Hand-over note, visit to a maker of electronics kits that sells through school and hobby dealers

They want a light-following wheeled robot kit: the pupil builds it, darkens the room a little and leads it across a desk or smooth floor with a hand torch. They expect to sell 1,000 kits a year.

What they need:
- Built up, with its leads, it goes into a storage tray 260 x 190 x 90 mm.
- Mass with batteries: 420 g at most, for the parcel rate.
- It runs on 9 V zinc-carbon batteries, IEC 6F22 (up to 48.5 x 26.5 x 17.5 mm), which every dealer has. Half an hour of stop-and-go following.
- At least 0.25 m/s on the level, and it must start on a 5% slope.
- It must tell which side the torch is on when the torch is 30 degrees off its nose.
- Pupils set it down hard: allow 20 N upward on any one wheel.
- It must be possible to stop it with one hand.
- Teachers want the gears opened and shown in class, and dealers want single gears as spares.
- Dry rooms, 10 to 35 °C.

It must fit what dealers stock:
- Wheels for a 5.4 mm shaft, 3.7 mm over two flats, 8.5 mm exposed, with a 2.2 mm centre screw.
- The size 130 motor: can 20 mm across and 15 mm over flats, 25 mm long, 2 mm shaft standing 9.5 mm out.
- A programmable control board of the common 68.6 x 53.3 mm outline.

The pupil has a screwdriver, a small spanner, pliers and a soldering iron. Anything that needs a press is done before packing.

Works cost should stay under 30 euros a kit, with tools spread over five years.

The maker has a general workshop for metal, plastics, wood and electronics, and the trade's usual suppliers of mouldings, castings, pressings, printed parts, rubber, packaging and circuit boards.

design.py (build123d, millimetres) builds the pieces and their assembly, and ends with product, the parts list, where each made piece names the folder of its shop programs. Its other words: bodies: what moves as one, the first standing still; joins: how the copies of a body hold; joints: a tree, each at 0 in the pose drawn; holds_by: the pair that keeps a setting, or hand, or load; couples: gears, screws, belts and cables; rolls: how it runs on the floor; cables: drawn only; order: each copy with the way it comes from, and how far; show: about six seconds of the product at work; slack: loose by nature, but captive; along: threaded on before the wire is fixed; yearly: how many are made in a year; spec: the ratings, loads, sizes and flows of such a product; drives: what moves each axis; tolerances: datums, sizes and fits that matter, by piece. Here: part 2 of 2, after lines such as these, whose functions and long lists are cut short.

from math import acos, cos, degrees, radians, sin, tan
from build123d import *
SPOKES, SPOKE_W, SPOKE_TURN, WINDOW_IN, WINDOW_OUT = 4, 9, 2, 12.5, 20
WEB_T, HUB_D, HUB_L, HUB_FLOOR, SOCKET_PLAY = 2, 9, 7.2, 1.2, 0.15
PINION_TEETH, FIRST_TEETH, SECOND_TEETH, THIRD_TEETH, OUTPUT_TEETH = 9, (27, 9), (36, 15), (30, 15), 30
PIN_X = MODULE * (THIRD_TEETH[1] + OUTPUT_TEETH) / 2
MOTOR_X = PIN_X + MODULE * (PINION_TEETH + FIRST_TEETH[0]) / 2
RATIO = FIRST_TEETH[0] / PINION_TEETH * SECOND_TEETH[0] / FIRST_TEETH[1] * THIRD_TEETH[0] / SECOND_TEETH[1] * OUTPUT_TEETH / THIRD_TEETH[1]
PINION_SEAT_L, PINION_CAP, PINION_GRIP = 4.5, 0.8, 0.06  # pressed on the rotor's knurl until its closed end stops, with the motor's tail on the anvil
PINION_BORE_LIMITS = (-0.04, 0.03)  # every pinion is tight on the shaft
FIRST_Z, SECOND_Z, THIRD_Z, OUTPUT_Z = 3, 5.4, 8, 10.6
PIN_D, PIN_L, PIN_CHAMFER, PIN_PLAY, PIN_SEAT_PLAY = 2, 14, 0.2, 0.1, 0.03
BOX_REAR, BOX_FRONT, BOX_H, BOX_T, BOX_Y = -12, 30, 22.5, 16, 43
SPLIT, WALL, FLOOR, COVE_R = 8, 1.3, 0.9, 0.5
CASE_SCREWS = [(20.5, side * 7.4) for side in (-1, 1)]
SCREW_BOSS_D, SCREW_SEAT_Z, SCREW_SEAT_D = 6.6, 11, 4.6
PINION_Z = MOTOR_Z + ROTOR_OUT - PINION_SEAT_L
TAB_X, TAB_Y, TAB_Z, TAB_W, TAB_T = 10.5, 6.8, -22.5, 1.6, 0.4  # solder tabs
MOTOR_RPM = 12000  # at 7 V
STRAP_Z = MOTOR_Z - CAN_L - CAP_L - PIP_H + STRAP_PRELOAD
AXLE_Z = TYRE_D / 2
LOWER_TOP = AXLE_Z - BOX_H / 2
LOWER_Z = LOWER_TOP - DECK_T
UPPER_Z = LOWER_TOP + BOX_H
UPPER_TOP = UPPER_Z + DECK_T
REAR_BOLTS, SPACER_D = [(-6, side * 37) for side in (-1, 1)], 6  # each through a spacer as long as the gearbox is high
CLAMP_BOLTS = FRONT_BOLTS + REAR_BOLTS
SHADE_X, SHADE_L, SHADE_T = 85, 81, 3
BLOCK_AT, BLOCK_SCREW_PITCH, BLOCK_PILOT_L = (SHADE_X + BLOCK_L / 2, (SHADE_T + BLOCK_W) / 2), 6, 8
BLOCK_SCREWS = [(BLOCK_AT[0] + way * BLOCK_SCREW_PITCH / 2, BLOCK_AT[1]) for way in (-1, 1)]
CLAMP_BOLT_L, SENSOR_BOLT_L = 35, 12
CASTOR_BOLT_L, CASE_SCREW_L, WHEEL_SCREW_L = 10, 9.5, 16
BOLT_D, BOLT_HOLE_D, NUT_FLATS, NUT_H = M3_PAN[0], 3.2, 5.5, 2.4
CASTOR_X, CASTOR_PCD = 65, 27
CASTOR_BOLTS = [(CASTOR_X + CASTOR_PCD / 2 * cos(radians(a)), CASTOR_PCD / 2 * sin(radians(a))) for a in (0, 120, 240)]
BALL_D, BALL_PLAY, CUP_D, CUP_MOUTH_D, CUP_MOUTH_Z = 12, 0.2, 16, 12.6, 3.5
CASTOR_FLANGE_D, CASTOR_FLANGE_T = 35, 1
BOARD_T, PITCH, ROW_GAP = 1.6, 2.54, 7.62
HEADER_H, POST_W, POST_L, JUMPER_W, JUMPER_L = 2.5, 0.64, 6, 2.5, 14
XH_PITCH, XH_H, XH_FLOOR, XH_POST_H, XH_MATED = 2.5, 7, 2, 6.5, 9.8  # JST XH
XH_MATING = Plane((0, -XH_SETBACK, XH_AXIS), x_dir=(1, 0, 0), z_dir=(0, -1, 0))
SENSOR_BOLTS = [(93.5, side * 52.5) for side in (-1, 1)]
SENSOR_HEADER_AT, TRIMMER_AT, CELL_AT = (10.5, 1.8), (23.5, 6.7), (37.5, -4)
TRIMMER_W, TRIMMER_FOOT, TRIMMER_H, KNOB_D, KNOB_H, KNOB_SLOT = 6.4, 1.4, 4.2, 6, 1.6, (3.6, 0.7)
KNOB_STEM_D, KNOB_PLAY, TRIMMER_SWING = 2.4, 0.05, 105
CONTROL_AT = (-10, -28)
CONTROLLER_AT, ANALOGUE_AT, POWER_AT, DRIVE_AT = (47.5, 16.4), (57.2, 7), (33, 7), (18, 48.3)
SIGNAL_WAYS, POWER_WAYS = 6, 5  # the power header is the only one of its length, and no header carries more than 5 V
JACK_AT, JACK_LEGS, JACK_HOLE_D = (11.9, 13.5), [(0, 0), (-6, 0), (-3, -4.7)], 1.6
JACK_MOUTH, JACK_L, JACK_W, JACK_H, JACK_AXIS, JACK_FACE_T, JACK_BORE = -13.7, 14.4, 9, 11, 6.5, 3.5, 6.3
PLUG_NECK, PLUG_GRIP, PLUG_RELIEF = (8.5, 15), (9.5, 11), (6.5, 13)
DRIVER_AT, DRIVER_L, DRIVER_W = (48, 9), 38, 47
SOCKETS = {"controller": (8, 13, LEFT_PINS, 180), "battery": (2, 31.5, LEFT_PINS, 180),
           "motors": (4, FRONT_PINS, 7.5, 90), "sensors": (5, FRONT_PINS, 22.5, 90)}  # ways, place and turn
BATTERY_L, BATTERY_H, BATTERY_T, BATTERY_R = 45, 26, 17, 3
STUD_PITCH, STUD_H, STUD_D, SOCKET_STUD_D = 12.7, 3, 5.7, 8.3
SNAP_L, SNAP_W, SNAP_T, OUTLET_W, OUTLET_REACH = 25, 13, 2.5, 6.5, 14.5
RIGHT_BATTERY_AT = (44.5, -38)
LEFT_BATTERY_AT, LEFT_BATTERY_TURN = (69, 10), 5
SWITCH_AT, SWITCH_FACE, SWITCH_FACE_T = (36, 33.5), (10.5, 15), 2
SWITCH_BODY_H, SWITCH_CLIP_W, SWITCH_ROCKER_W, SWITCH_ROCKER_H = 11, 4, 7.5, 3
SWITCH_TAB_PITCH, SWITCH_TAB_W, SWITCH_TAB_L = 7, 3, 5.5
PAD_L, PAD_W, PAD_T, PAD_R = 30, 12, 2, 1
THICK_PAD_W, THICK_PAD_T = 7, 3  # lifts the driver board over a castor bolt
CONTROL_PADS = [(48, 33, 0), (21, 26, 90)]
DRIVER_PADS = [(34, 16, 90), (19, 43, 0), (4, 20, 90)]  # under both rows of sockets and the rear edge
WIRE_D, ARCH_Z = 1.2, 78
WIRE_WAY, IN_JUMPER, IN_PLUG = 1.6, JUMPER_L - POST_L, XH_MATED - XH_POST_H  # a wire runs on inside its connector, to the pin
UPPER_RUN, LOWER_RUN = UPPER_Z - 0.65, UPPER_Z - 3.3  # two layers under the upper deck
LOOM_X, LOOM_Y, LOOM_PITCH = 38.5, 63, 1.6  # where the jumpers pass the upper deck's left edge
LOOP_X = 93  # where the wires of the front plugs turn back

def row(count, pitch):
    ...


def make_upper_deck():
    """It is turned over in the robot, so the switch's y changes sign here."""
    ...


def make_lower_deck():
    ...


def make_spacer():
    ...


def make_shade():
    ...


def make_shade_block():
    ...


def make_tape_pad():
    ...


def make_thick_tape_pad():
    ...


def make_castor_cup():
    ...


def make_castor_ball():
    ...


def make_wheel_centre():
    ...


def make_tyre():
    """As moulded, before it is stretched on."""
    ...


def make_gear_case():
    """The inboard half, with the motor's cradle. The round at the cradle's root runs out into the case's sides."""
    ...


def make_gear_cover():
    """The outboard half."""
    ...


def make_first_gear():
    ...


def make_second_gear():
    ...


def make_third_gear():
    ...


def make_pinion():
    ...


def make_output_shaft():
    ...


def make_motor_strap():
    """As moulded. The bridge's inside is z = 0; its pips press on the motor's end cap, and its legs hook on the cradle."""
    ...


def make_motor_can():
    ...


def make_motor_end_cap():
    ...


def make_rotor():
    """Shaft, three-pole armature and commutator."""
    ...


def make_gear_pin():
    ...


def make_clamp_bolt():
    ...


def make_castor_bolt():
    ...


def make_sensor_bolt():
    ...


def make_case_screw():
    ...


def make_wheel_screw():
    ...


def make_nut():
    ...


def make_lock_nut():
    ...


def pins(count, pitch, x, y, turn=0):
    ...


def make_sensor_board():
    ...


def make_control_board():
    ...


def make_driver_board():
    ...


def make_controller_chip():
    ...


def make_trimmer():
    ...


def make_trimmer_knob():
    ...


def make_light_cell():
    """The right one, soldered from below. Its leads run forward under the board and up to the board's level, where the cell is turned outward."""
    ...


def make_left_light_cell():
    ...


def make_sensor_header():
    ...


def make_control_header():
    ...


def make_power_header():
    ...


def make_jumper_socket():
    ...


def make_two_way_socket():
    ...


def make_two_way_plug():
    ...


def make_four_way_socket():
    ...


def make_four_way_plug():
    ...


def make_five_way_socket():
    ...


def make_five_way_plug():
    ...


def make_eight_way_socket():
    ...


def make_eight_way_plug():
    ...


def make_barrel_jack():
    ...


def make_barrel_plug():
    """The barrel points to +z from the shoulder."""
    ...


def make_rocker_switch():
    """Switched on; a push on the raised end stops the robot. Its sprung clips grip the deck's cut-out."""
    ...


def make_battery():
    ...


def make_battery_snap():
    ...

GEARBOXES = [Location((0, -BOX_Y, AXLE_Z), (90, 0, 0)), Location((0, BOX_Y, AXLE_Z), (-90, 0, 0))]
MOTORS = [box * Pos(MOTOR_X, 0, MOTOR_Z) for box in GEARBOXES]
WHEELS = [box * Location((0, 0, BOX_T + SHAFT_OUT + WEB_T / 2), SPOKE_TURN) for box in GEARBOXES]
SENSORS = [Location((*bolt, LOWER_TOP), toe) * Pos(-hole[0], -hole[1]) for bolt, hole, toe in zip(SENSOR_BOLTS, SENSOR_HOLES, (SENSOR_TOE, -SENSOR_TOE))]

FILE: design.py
CONTROL = Pos(*CONTROL_AT, UPPER_TOP + PAD_T)
DRIVER = Pos(*DRIVER_AT, LOWER_TOP + THICK_PAD_T)
SWITCH = Pos(*SWITCH_AT, UPPER_TOP)
BATTERY_SEATS = [Location((*RIGHT_BATTERY_AT, UPPER_TOP), 180), Location((*LEFT_BATTERY_AT, UPPER_TOP), 90 + LEFT_BATTERY_TURN)]
BATTERIES = [seat * Location((0, 0, PAD_T + BATTERY_H / 2), (180, 90, 0)) for seat in BATTERY_SEATS]
SNAPS = [battery * Pos(0, 0, BATTERY_L + STUD_H) for battery in BATTERIES]


def on(board_place, x, y, turn=0):
    return board_place * Location((x, y, BOARD_T), turn)


def meshed(turn, teeth, mate_teeth, toward):
    """The turn at which a gear, lying in the direction toward, fits between its mate's teeth."""
    return toward + 180 + (180 - (turn - toward) * teeth) / mate_teeth


THIRD_TURN = meshed(SPOKE_TURN, OUTPUT_TEETH, THIRD_TEETH[1], 0)
SECOND_TURN = meshed(THIRD_TURN, THIRD_TEETH[0], SECOND_TEETH[1], 180)
FIRST_TURN = meshed(SECOND_TURN, SECOND_TEETH[0], FIRST_TEETH[1], 0)
PINION_TURN = meshed(FIRST_TURN, FIRST_TEETH[0], PINION_TEETH, 0)

SENSOR_JUMPERS = [[on(sensor, *p) * Pos(0, 0, HEADER_H) for p in pins(3, PITCH, *SENSOR_HEADER_AT, 90)] for sensor in SENSORS]
DRIVE_JUMPERS = [on(CONTROL, *p, 270) * Pos(0, 0, HEADER_H) for p in pins(SIGNAL_WAYS, PITCH, *DRIVE_AT)]
SUPPLY_JUMPERS = [on(CONTROL, *p, 270) * Pos(0, 0, HEADER_H) for p in pins(POWER_WAYS, PITCH, *POWER_AT)[2:4]]
SIGNAL_JUMPERS = [on(CONTROL, *p, 270) * Pos(0, 0, HEADER_H) for p in pins(SIGNAL_WAYS, PITCH, *ANALOGUE_AT)[::5]]
JUMPERS = [*SENSOR_JUMPERS[0], *SENSOR_JUMPERS[1], *DRIVE_JUMPERS, *SUPPLY_JUMPERS, *SIGNAL_JUMPERS]
DRIVER_SOCKETS = {name: on(DRIVER, *at) for name, (_, *at) in SOCKETS.items()}
DRIVER_PLUGS = {name: place * XH_MATING.location for name, place in DRIVER_SOCKETS.items()}
BARREL_PLUG = on(CONTROL, *JACK_AT) * Location((JACK_MOUTH, 0, JACK_AXIS), (0, 90, 0))


# Wires


def wire(colour, *corners, start=0, end=0):
    """Straight runs through the corners, each corner rounded as widely as its runs allow."""
    corners = [Vector(c) for c in corners]
    runs = [b - a for a, b in zip(corners, corners[1:])]
    room = [run.length / (1 if k in (0, len(runs) - 1) else 2) for k, run in enumerate(runs)]
    ways = [run.normalized() for run in runs]
    points = [(corners[0] - ways[0] * start, ways[0]), (corners[0], ways[0])]
    for k in range(1, len(runs)):
        reach = min(room[k - 1], room[k])
        points += [(corners[k] - ways[k - 1] * reach, ways[k - 1]), (corners[k] + ways[k] * reach, ways[k])]
    points += [(corners[-1], ways[-1]), (corners[-1] + ways[-1] * end, ways[-1])]
    apart = [p for k, p in enumerate(points) if k == 0 or (p[0] - points[k - 1][0]).length > 0.01]
    return {"d": WIRE_D, "finish": f"{colour} plastic", "through": [["frame", list(at), list(way)] for at, way in apart]}


def spot(place, x=0, y=0, z=0):
    return (place * Pos(x, y, z)).position


def level(point, z):
    return point.X, point.Y, z


def plug_backs(name):
    """Where the wires enter a plug of the driver board, from its first way on."""
    return [spot(DRIVER_PLUGS[name], x, 0, XH_MATED) for x in row(SOCKETS[name][0], XH_PITCH)]


def into_front(end, z):
    """Forward over a front plug at the height z, down, and back into it."""
    return (LOOP_X, end.Y, z), (LOOP_X, end.Y, end.Z), end


def loom(k, y, z):
    return LOOM_X + k * LOOM_PITCH, y, z


def control_wires():
    """Six drive signals, 5 V and ground from the control board to the driver, and each sensor's signal to the control board."""
    ends, wires = plug_backs("controller")[::-1], []
    for k, (jumper, end) in enumerate(zip([*DRIVE_JUMPERS, *SUPPLY_JUMPERS], ends)):
        top = spot(jumper, z=JUMPER_L)
        arch = [level(top, ARCH_Z - k % 2), (top.X + 6, 42, ARCH_Z - k % 2)] if jumper in DRIVE_JUMPERS else [level(top, 75.5), (top.X, 40, 72)]
        wires.append(wire("red", top, *arch, loom(k, LOOM_Y, 59), loom(k, LOOM_Y, UPPER_Z), (end.X, LOOM_Y, end.Z), end, start=IN_JUMPER, end=IN_PLUG))
    right, left = (spot(jumpers[0], z=JUMPER_L) for jumpers in SENSOR_JUMPERS)
    below = ([(77, 22, UPPER_RUN), (77, right.Y, UPPER_RUN), level(right, UPPER_RUN), right], [(72, left.Y, UPPER_RUN), level(left, UPPER_RUN), left])
    for k, jumper, rest in zip((len(ends) + 1, len(ends) + 2), SIGNAL_JUMPERS, below):
        top = spot(jumper, z=JUMPER_L)
        wires.append(wire("red", top, level(top, 74), (top.X, -2, 72), loom(k, 32, 61), loom(k, LOOM_Y, 56), loom(k, LOOM_Y, UPPER_RUN), loom(k, 52, UPPER_RUN), *rest,
                          start=IN_JUMPER, end=IN_JUMPER))
    return wires


def sensor_supply_wires():
    ends, wires = plug_backs("sensors"), []
    for jumper, end, x in zip(SENSOR_JUMPERS[0][1:], (ends[1], ends[0]), (80, 82)):
        top = spot(jumper, z=JUMPER_L)
        wires.append(wire("red", top, level(top, UPPER_RUN), (x, top.Y, UPPER_RUN), (x, end.Y, UPPER_RUN), *into_front(end, UPPER_RUN), start=IN_JUMPER, end=IN_PLUG))
    for jumper, end, z in zip(SENSOR_JUMPERS[1][1:], (ends[4], ends[3]), (47.5, 49)):
        top = spot(jumper, z=JUMPER_L)
        wires.append(wire("red", top, level(top, z), (top.X, end.Y, z), (top.X, end.Y, end.Z), end, start=IN_JUMPER, end=IN_PLUG))
    return wires


def motor_wires():
    right, left = (sorted((spot(motor, TAB_X, y, TAB_Z) for y in row(2, 2 * TAB_Y)), key=lambda p: -p.Z) for motor in MOTORS)
    ends, wires = plug_backs("motors"), []
    for tab, end, x, y in zip(right, ends[:2], (81, 78.5), (-11, -9)):
        wires.append(wire("black", tab, tab + (8, 0, 0), (56, y - 6, 28), (x, y, 27), (x, 0, LOWER_RUN), (x, end.Y, LOWER_RUN), *into_front(end, LOWER_RUN), end=IN_PLUG))
    for tab, end in zip(left, ends[2:]):
        wires.append(wire("black", tab, tab + (6, 0, 0), (DRIVER_AT[0], end.Y, LOWER_RUN), *into_front(end, LOWER_RUN), end=IN_PLUG))
    return wires


def battery_wires():
    wires = []
    for colour, side, end in zip(("red", "black"), row(2, WIRE_D + 0.2), plug_backs("battery")):
        tail = sum(length for _, length in (PLUG_NECK, PLUG_GRIP, PLUG_RELIEF))
        outlet, plug = spot(SNAPS[0], side, OUTLET_REACH, SNAP_T / 2), spot(BARREL_PLUG, -side, 0, -tail)
        wires.append(wire(colour, outlet, outlet + (0, 3.7, 0), (-13, outlet.Y + 3.8, outlet.Z - 1), (-22, -27, 52 + side), (-60, -30, 52 + side),
                          plug + (-11, 0, 0), plug))
        outlet, ahead = (spot(SNAPS[1], side, reach, SNAP_T / 2) for reach in (OUTLET_REACH, OUTLET_REACH + 5))
        lead = [outlet, ahead, (84, 90 - 3 * side, 62 + 3 * side), (72 - side, 92 - 3 * side, 70 + side), (70 - side, 70 + side, 63),
                (58, 68 + side, 62), (58, 67 + side, LOWER_RUN)]
        if colour == "red":  # it runs by way of the rocker switch
            back, feed = (spot(SWITCH, SWITCH_TAB_W / 2, y, -SWITCH_BODY_H - SWITCH_TAB_L / 2) for y in row(2, SWITCH_TAB_PITCH))
            wires.append(wire(colour, *lead, (58, 54, LOWER_RUN), feed + (7.5, 0, 0), feed))
            lead = [back, back + (7.5, 0, 0), (74, 48, 39), (74, 66 + side, 39)]
        wires.append(wire(colour, *lead, (end.X, 66 + side, end.Z), end, end=IN_PLUG))
    return wires


if __name__ == "__main__":
    nut, lock_nut, jumper, tape_pad = make_nut(), make_lock_nut(), make_jumper_socket(), make_tape_pad()
    case, cover, strap, gear_pin = make_gear_case(), make_gear_cover(), make_motor_strap(), make_gear_pin()
    first, second, third, output, pinion = make_first_gear(), make_second_gear(), make_third_gear(), make_output_shaft(), make_pinion()
    can, end_cap, rotor, wheel_centre, tyre = make_motor_can(), make_motor_end_cap(), make_rotor(), make_wheel_centre(), make_tyre()
    clamp_bolt, castor_bolt, sensor_bolt = make_clamp_bolt(), make_castor_bolt(), make_sensor_bolt()
    case_screw, wheel_screw = make_case_screw(), make_wheel_screw()
    sensor_board, trimmer, knob = make_sensor_board(), make_trimmer(), make_trimmer_knob()
    sensor_header, control_header, spacer = make_sensor_header(), make_control_header(), make_spacer()
    battery, snap, thick_pad = make_battery(), make_battery_snap(), make_thick_tape_pad()
    assembly = Compound(children=[
        Location((0, 0, LOWER_Z)) * make_lower_deck(),  # Lower deck-1
        Location((0, 0, UPPER_TOP), (180, 0, 0)) * make_upper_deck(),  # Upper deck-1
        SWITCH * make_rocker_switch(),  # Rocker switch-1
        *[Location((*p, UPPER_TOP)) * clamp_bolt for p in CLAMP_BOLTS],  # Clamp bolt
        *[Location((*p, LOWER_TOP)) * spacer for p in REAR_BOLTS],  # Spacer
        *[Location((*p, LOWER_Z), (180, 0, 0)) * lock_nut for p in CLAMP_BOLTS],  # Lock nut
        Location((*BLOCK_AT, LOWER_TOP)) * make_shade_block(),  # Shade block-1
        Location((SHADE_X + SHADE_L / 2, SHADE_T / 2, AXLE_Z), (90, 0, 0)) * make_shade(),  # Shade-1
        Location((CASTOR_X, 0, 0)) * make_castor_cup(),  # Castor cup-1
        Location((CASTOR_X, 0, BALL_D / 2)) * make_castor_ball(),  # Castor ball-1
        *[Location((*p, LOWER_TOP)) * castor_bolt for p in CASTOR_BOLTS],  # Castor bolt
        *[Location((*p, LOWER_Z - CASTOR_FLANGE_T), (180, 0, 30)) * lock_nut for p in CASTOR_BOLTS],  # Lock nut
        *[box * case for box in GEARBOXES],  # Gear case
        *[box * cover for box in GEARBOXES],  # Gear cover
        *[box * Pos(*p, SCREW_SEAT_Z) * case_screw for box in GEARBOXES for p in CASE_SCREWS],  # Case screw
        *[Location((*p, LOWER_Z), (180, 0, 0)) * case_screw for p in BLOCK_SCREWS],  # Case screw
        *[box * Pos(PIN_X, 0, FLOOR) * gear_pin for box in GEARBOXES],  # Gear pin
        *[box * Location((PIN_X, 0, FIRST_Z), FIRST_TURN) * first for box in GEARBOXES],  # First gear
        *[box * Location((0, 0, SECOND_Z), SECOND_TURN) * second for box in GEARBOXES],  # Second gear
        *[box * Location((PIN_X, 0, THIRD_Z), THIRD_TURN) * third for box in GEARBOXES],  # Third gear
        *[box * Rot(0, 0, SPOKE_TURN) * output for box in GEARBOXES],  # Output shaft
        *[box * Location((MOTOR_X, 0, PINION_Z), PINION_TURN) * pinion for box in GEARBOXES],  # Pinion
        *[motor * can for motor in MOTORS],  # Motor can
        *[motor * end_cap for motor in MOTORS],  # Motor end cap
        *[motor * rotor for motor in MOTORS],  # Rotor
        *[box * Pos(MOTOR_X, 0, STRAP_Z) * strap for box in GEARBOXES],  # Motor strap
        *[wheel * wheel_centre for wheel in WHEELS],  # Wheel centre
        *[wheel * tyre for wheel in WHEELS],  # Tyre
        *[wheel * Pos(0, 0, HUB_FLOOR - WEB_T / 2) * wheel_screw for wheel in WHEELS],  # Wheel screw
        *[sensor * sensor_board for sensor in SENSORS],  # Sensor board
        on(SENSORS[0], *CELL_AT) * make_light_cell(),  # Light cell-1
        on(SENSORS[1], *CELL_AT) * make_left_light_cell(),  # Left light cell-1
        *[on(sensor, *TRIMMER_AT) * trimmer for sensor in SENSORS],  # Trimmer
        *[on(sensor, *TRIMMER_AT) * knob for sensor in SENSORS],  # Trimmer knob
        *[on(sensor, *SENSOR_HEADER_AT, 90) * sensor_header for sensor in SENSORS],  # Sensor header
        *[Location((*p, LOWER_TOP + BOARD_T)) * sensor_bolt for p in SENSOR_BOLTS],  # Sensor bolt
        *[Location((*p, LOWER_Z - NUT_H)) * nut for p in SENSOR_BOLTS],  # Nut
        DRIVER * make_driver_board(),  # Driver board-1
        *[DRIVER * Location((x, y, -THICK_PAD_T), turn) * thick_pad for x, y, turn in DRIVER_PADS],  # Thick tape pad
        DRIVER_SOCKETS["controller"] * make_eight_way_socket(),  # Eight-way socket-1
        DRIVER_PLUGS["controller"] * make_eight_way_plug(),  # Eight-way plug-1
        DRIVER_SOCKETS["battery"] * make_two_way_socket(),  # Two-way socket-1
        DRIVER_PLUGS["battery"] * make_two_way_plug(),  # Two-way plug-1
        DRIVER_SOCKETS["motors"] * make_four_way_socket(),  # Four-way socket-1
        DRIVER_PLUGS["motors"] * make_four_way_plug(),  # Four-way plug-1
        DRIVER_SOCKETS["sensors"] * make_five_way_socket(),  # Five-way socket-1
        DRIVER_PLUGS["sensors"] * make_five_way_plug(),  # Five-way plug-1
        CONTROL * make_control_board(),  # Control board-1
        *[CONTROL * Location((x, y, -PAD_T), turn) * tape_pad for x, y, turn in CONTROL_PADS],  # Tape pad
        on(CONTROL, *CONTROLLER_AT) * make_controller_chip(),  # Controller chip-1
        *[on(CONTROL, *at) * control_header for at in (ANALOGUE_AT, DRIVE_AT)],  # Control header
        on(CONTROL, *POWER_AT) * make_power_header(),  # Power header-1
        on(CONTROL, *JACK_AT) * make_barrel_jack(),  # Barrel jack-1
        BARREL_PLUG * make_barrel_plug(),  # Barrel plug-1
        *[place * jumper for place in JUMPERS],  # Jumper socket
        *[seat * Pos(BATTERY_L / 2, 0) * tape_pad for seat in BATTERY_SEATS],  # Tape pad
        *[place * battery for place in BATTERIES],  # Battery
        *[place * snap for place in SNAPS],  # Battery snap
    ])


def copies(piece, first, last=None):
    return [f"{piece}-{k}" for k in range(first, (last or first) + 1)]


def put(names, way=(0, 0, 1), travel=20):
    return {"put": [names] if isinstance(names, str) else names, "from": list(way), "travel": travel}


def made(folder, material, finish, **more):
    return {"folder": folder, "material": material, "finish": finish, **more}


def bought(name, finish, grams, **more):
    return {"bought": name, "finish": finish, "grams": grams, **more}


def gearmotor_steps(side, k, out):
    inward = [-v for v in out]
    return [
        {"group": f"{side} motor", "steps": [{"put": [f"Motor can-{k}", f"Motor end cap-{k}", f"Rotor-{k}"]}, put(f"Pinion-{k}", out, 8)]},
        {"group": f"{side} gearmotor", "steps": [
            {"put": [f"Gear case-{k}"]},
            *[put(f"{piece}-{k}", out, 25) for piece in ("Gear pin", "First gear", "Second gear", "Third gear", "Output shaft", "Gear cover")],
            put(copies("Case screw", 2 * k - 1, 2 * k), out),
            put(f"@{side} motor", inward, 25),
            put(f"Motor strap-{k}", inward, 28)]},
        {"group": f"{side} wheel", "steps": [{"put": [f"Wheel centre-{k}"]}, put(f"Tyre-{k}", out, 12)]},
        {"group": f"{side} sensor", "steps": [
            {"put": [f"Sensor board-{k}"]}, put([f"Trimmer-{k}", f"Trimmer knob-{k}"]), put(f"Sensor header-{k}"), put(CELLS[k - 1], BELOW)]},
        {"group": f"{side} battery", "steps": [{"put": [f"Battery-{k}"]}, put(f"Battery snap-{k}", tuple(SNAPS[k - 1].z_axis.direction), 6)]}]


BELOW = (0, 0, -1)
CELLS = ["Light cell-1", "Left light cell-1"]
WAYS = ["Eight-way", "Two-way", "Four-way", "Five-way"]
SIDES = [("right", 1, (0, -1, 0)), ("left", 2, (0, 1, 0))]
MOTOR_NAME, CASTOR_NAME, TRIMMER_NAME = "brushed DC motor 130, knurled shaft, 3-12 V, 0.25 A", "ball castor 12 mm, three-hole flange", "trimmer potentiometer RM-065 10 k"
# body, its gear, the body and gear that it follows, its axis, turns for one turn of that gear
TRAIN = [("third gear", "Third gear", "wheel", "Output shaft", PIN_X, OUTPUT_TEETH / THIRD_TEETH[1]),
         ("second gear", "Second gear", "third gear", "Third gear", 0, THIRD_TEETH[0] / SECOND_TEETH[1]),
         ("first gear", "First gear", "second gear", "Second gear", PIN_X, SECOND_TEETH[0] / FIRST_TEETH[1]),
         ("rotor", "Pinion", "first gear", "First gear", MOTOR_X, FIRST_TEETH[0] / PINION_TEETH)]

product = {
    "name": "Light following robot kit",
    "yearly": 1000,
    "pieces": {
        "Lower deck": made("lower_deck", "phenolic laminate", "white plastic"),
        "Upper deck": made("upper_deck", "phenolic laminate", "white plastic"),
        "Shade": made("shade", "card", "#b9852f card"),
        "Shade block": made("shade_block", "ABS", "black plastic"),
        "Gear case": made("gear_case", "ABS", "#e3cf12 plastic"),
        "Gear cover": made("gear_cover", "ABS", "#e3cf12 plastic"),
        "Pinion": made("pinion", "acetal (POM)", "white plastic"),
        "First gear": made("first_gear", "PA6", "white plastic"),
        "Second gear": made("second_gear", "acetal (POM)", "white plastic"),
        "Third gear": made("third_gear", "PA6", "white plastic"),
        "Output shaft": made("output_shaft", "acetal (POM)", "white plastic"),
        "Motor strap": made("motor_strap", "PC", "clear", flexible=True),
        "Wheel centre": made("wheel_centre", "ABS", "#2a56cf plastic"),
        "Tyre": made("tyre", "rubber NR", "black rubber"),
        "Tape pad": made("tape_pad", "foam", "white plastic"),
        "Thick tape pad": made("thick_tape_pad", "foam", "white plastic"),
        "Sensor board": made("sensor_board", "FR4", "green"),
        "Control board": made("control_board", "FR4", "green"),
        "Driver board": made("driver_board", "FR4", "green"),
        "Clamp bolt": {"bought": f"ISO7045 M3x{CLAMP_BOLT_L}", "finish": "#a8995c paint"},  # yellow-passivated zinc
        "Spacer": bought(f"spacer sleeve for M3, {SPACER_D} x {BOLT_HOLE_D} x {BOX_H}", "brass", 3.8, material="brass C360"),
        "Castor bolt": {"bought": f"ISO7045 M3x{CASTOR_BOLT_L}"},
        "Sensor bolt": {"bought": f"ISO7045 M3x{SENSOR_BOLT_L}"},
        "Nut": {"bought": "ISO4032 M3"},
        "Lock nut": {"bought": "ISO10511 M3"},
        "Case screw": {"bought": f"TAPPING 2.2x{CASE_SCREW_L}"},
        "Wheel screw": {"bought": f"TAPPING 2.2x{WHEEL_SCREW_L}"},
        "Gear pin": {"bought": f"ISO2338 {PIN_D}x{PIN_L}"},
        "Motor can": bought(MOTOR_NAME, "zinc steel", 10.5),
        "Motor end cap": bought(MOTOR_NAME, "black plastic", 1.2),
        "Rotor": bought(MOTOR_NAME, "steel", 5.5),
        "Castor cup": bought(CASTOR_NAME, "zinc steel", 11),
        "Castor ball": bought(CASTOR_NAME, "chrome", 7),
        "Battery": bought("9 V zinc-carbon battery 6F22, 400 mAh", "#1673dc paint", 36),
        "Battery snap": bought("9 V battery snap, T type", "#4aa8f0 plastic", 1.5),
        "Rocker switch": bought("rocker switch KCD11, on-off, 3 A", "black plastic", 2.5),
        "Barrel plug": bought("DC barrel plug 5.5 x 2.1", "black plastic", 4),
        "Barrel jack": bought("DC barrel jack PJ-102AH, board mounting", "black plastic", 1.4),
        "Light cell": bought("light-dependent resistor GL5528", "#e0bfb0 plastic", 0.2),
        "Left light cell": bought("light-dependent resistor GL5528", "#e0bfb0 plastic", 0.2),
        "Controller chip": bought("ATmega328P-PU in a DIP-28 socket", "black plastic", 3.6),
        "Trimmer": bought(TRIMMER_NAME, "black plastic", 0.3),
        "Trimmer knob": bought(TRIMMER_NAME, "#f59a14 plastic", 0.1),
        "Sensor header": bought("pin header connector 1 x 3, pitch 2.54, 3 A", "black plastic", 0.2),
        "Control header": bought("pin header connector 1 x 6, pitch 2.54, 3 A", "black plastic", 0.4),
        "Power header": bought("pin header connector 1 x 5, pitch 2.54, 3 A", "black plastic", 0.3),
        "Jumper socket": bought("jumper wire connector, one way, pitch 2.54", "black plastic", 0.15),
        "Two-way socket": bought("connector JST S2B-XH-A, 3 A", "black plastic", 0.3),
        "Two-way plug": bought("connector JST XHP-2 with contacts, 3 A", "black plastic", 0.3),
        "Four-way socket": bought("connector JST S4B-XH-A, 3 A", "black plastic", 0.5),
        "Four-way plug": bought("connector JST XHP-4 with contacts, 3 A", "black plastic", 0.5),
        "Five-way socket": bought("connector JST S5B-XH-A, 3 A", "black plastic", 0.6),
        "Five-way plug": bought("connector JST XHP-5 with contacts, 3 A", "black plastic", 0.6),
        "Eight-way socket": bought("connector JST S8B-XH-A, 3 A", "black plastic", 0.9),
        "Eight-way plug": bought("connector JST XHP-8 with contacts, 3 A", "black plastic", 1),
    },
    "bodies": {
        "frame": ["Lower deck-1"],
        **{f"{side} wheel": [f"{piece}-{k}" for piece in ("Output shaft", "Wheel centre", "Tyre", "Wheel screw")] for side, k, _ in SIDES},
        **{f"{side} {body}": [f"{gear}-{k}"] + [f"Rotor-{k}"] * (body == "rotor") for side, k, _ in SIDES for body, gear, *_ in TRAIN},
        **{f"{side} trimmer": [f"Trimmer knob-{k}"] for side, k, _ in SIDES},
        "castor ball": ["Castor ball-1"],
    },
    "joins": [
        # Each tyre holds by its own stretch in the rim's channel, and each gearbox is shut in by its four dowels in the decks: neither has a join.
        *[[f"{a}-{k}", f"{b}-{k}", how] for _, k, _ in SIDES for a, b, how in (
            ("Pinion", "Rotor", "press"), ("Motor strap", "Gear case", "snap"), ("Battery snap", "Battery", "press"),
            ("Trimmer", "Sensor board", "solder"), ("Sensor header", "Sensor board", "solder"))],
        *[[cell, f"Sensor board-{k}", "solder"] for k, cell in enumerate(CELLS, 1)],
        ["Shade-1", "Lower deck-1", "glue"], ["Shade-1", "Shade block-1", "glue"],
        *[[pad_name, other, "glue"] for pad_name in copies("Thick tape pad", 1, 3) for other in ("Lower deck-1", "Driver board-1")],
        *[[pad_name, "Upper deck-1", "glue"] for pad_name in copies("Tape pad", 1, 4)],
        *[[pad_name, other, "glue"] for pad_name, other in zip(copies("Tape pad", 1, 4), ("Control board-1", "Control board-1", "Battery-1", "Battery-2"))],
        *[[name, "Control board-1", "solder"] for name in ("Controller chip-1", "Barrel jack-1", "Power header-1", *copies("Control header", 1, 2))],
        *[[f"{ways} socket-1", "Driver board-1", "solder"] for ways in WAYS],
        *[[f"{ways} plug-1", f"{ways} socket-1", "press"] for ways in WAYS],
        *[[name, header, "press"] for name, header in zip(copies("Jumper socket", 1, len(JUMPERS)), (
            *["Sensor header-1"] * 3, *["Sensor header-2"] * 3, *["Control header-2"] * 6, *["Power header-1"] * 2, *["Control header-1"] * 2))],
        ["Barrel plug-1", "Barrel jack-1", "press"],
        ["Rocker switch-1", "Upper deck-1", "press"],
    ],
    "joints": [
        *[{"name": f"{side} wheel", "type": "hinge", "on": "frame", "moves": f"{side} wheel", "at": list(spot(GEARBOXES[k - 1], z=BOX_T - WALL)), "axis": [0, 1, 0]} for side, k, _ in SIDES],
        *[{"name": f"{side} {body}", "type": "hinge", "on": "frame", "moves": f"{side} {body}", "at": list(spot(GEARBOXES[k - 1], x, 0, SPLIT if body != "rotor" else 0)), "axis": [0, 1, 0]}
          for side, k, _ in SIDES for body, _, _, _, x, _ in TRAIN],
        *[{"name": f"{side} trimmer", "type": "hinge", "on": "frame", "moves": f"{side} trimmer", "at": list(spot(on(SENSORS[k - 1], *TRIMMER_AT), z=TRIMMER_H)), "axis": [0, 0, 1],
           "range": [-TRIMMER_SWING, TRIMMER_SWING], "holds_by": [f"Trimmer knob-{k}", f"Trimmer-{k}"]} for side, k, _ in SIDES],
        {"name": "castor", "type": "ball", "on": "frame", "moves": "castor ball", "at": [CASTOR_X, 0, BALL_D / 2], "axis": [0, 1, 0], "slack": True},
    ],
    "couples": [{"follows": f"{side} {body}", "drive": f"{side} {leader}", "ratio": -ratio, "between": [f"{gear}-{k}", f"{mate}-{k}"]}
                for side, k, _ in SIDES for body, gear, leader, mate, _, ratio in TRAIN],
    # Torque and speed are the gearmotor's own ratings at 7 V (11.7 ohm; 0.07 A idle, 0.25 A rated, 0.6 A stalled).
    # The kit's zinc-carbon 6F22 is 9 V behind about 20 ohm, and drives it far under these. After fuse, diode and bridge, both motors run on 3.2 V and 0.09 A
    # each, at 90 rpm or 0.3 m/s. They start with 0.009 N m each, or 0.02 alone in a turn; rolling takes 0.003 a wheel.
    "drives": [{"joint": f"{side} wheel", "by": [f"Motor can-{k}", f"Rotor-{k}"], "rated": 0.03, "peak": 0.08, "speed": MOTOR_RPM * 6 / RATIO} for side, k, _ in SIDES],
    "rolls": {"along": [1, 0, 0], "wheels": [[f"{side} wheel", f"Tyre-{k}"] for side, k, _ in SIDES] + [["castor.turn", "Castor ball-1"]]},
    # Logic rail: right battery, 9 V, 0.1 A, by snap leads and barrel plug to the control board's 0.35 A fuse, diode and 5 V regulator.
    # Sensor rail: that 5 V, 75 mA with the bridge's logic, by one red wire to the driver board; from its five-way plug two red wires to each sensor header.
    # Motor rail: left battery, 9 V, 0.18 A running and 0.26 A stalled, by snap leads, the rocker switch and the only two-way plug to the driver board's fuse and series diode.
    # That fuse holds 0.3 A and trips by 0.6 A, which an alkaline battery can give and this one can't; the L293D bears 0.6 A a motor, and loses 0.4 W with both stalled.
    # Right motor: L293D outputs 1 and 2, left motor: outputs 3 and 4; two black wires each from the four-way plug, soldered to the tabs.
    # Right light sensor: one red wire to input A0; left light sensor: one red wire to input A5.
    # Bridge inputs and enables: D8 to D13 by six red wires, and one more joins the grounds. The motor opposite the brighter cell runs, or both when the cells match.
    # The kit has no brake or encoder: the rocker switch cuts the motor rail. With the barrel plug pulled, the 5 V falls and both motors stop too.
    "cables": control_wires() + sensor_supply_wires() + motor_wires() + battery_wires(),
    "order": [
        *[step for side in SIDES for step in gearmotor_steps(*side)],
        {"group": "driver", "steps": [{"put": ["Driver board-1"]}, put([f"{ways} socket-1" for ways in WAYS])]},
        {"group": "control", "steps": [{"put": ["Control board-1"]}, put(["Controller chip-1", "Barrel jack-1", "Power header-1", *copies("Control header", 1, 2)])]},
        {"group": "top", "steps": [{"put": ["Upper deck-1"]}, put("Rocker switch-1")]},
        {"put": ["Lower deck-1"]},
        put(["Castor cup-1", "Castor ball-1"], BELOW), put(copies("Castor bolt", 1, 3)), put(copies("Lock nut", 5, 7), BELOW),
        put("Shade block-1", travel=30), put(copies("Case screw", 5, 6), BELOW),
        put(copies("Thick tape pad", 1, 3)), put("@driver"),
        put("@right sensor"), put("@left sensor"), put(copies("Sensor bolt", 1, 2)), put(copies("Nut", 1, 2), BELOW),
        *[put(name) for name in copies("Jumper socket", 1, 6)],
        put("@right gearmotor", travel=30), put("@left gearmotor", travel=30), put("Shade-1", travel=30), put(copies("Spacer", 1, 2), travel=30),
        # The upper deck lies on the gearboxes, the spacers and the shade block. The rear bolts are tightened on their spacers, to 0.3 N m.
        # The dowels need no squeeze, so the bare front bolts, between gearbox and block, are only ties. They are set by length and not by torque:
        # each lock nut is run up until it meets the deck, with 2.5 of bolt beyond it. Half a turn too many gives 50 N, and bends each deck 0.2 at most.
        put("@top"), put(copies("Clamp bolt", 1, 4), travel=40), put(copies("Lock nut", 1, 4), BELOW),
        put(["Eight-way plug-1", "Two-way plug-1"], (0, 1, 0)), put("Four-way plug-1", (1, 0, 0)), {"put": ["Five-way plug-1"], "path": [[6, 0, 0], [0, 0, 5], [50, 0, 0]]},
        *[step for side, k, out in SIDES for step in (put(f"@{side} wheel", out), put(f"Wheel screw-{k}", out))],
        put(copies("Tape pad", 1, 4)), put("@control"),
        *[put(name) for name in copies("Jumper socket", 7, len(JUMPERS))],
        put("@right battery", travel=30), put("@left battery", travel=30), put("Barrel plug-1", (-1, 0, 0)),
    ],
    "tolerances": {"Pinion": {"features": [{"at": [0, 0, PINION_SEAT_L / 2], "size": list(PINION_BORE_LIMITS)}]}},
    "show": [
        {"move": {"right trimmer": 60, "left trimmer": 60}, "seconds": 0.8},
        {"light": True, "seconds": 0.4},
        {"move": {"roll": 220}, "seconds": 2},
        {"light": False, "seconds": 0.6},
        {"light": True, "seconds": 0.3},
        {"move": {"roll": 440}, "seconds": 2},
    ],
    "spec": {"grams": 340, "volts": 9, "run_hours": 0.5},
}
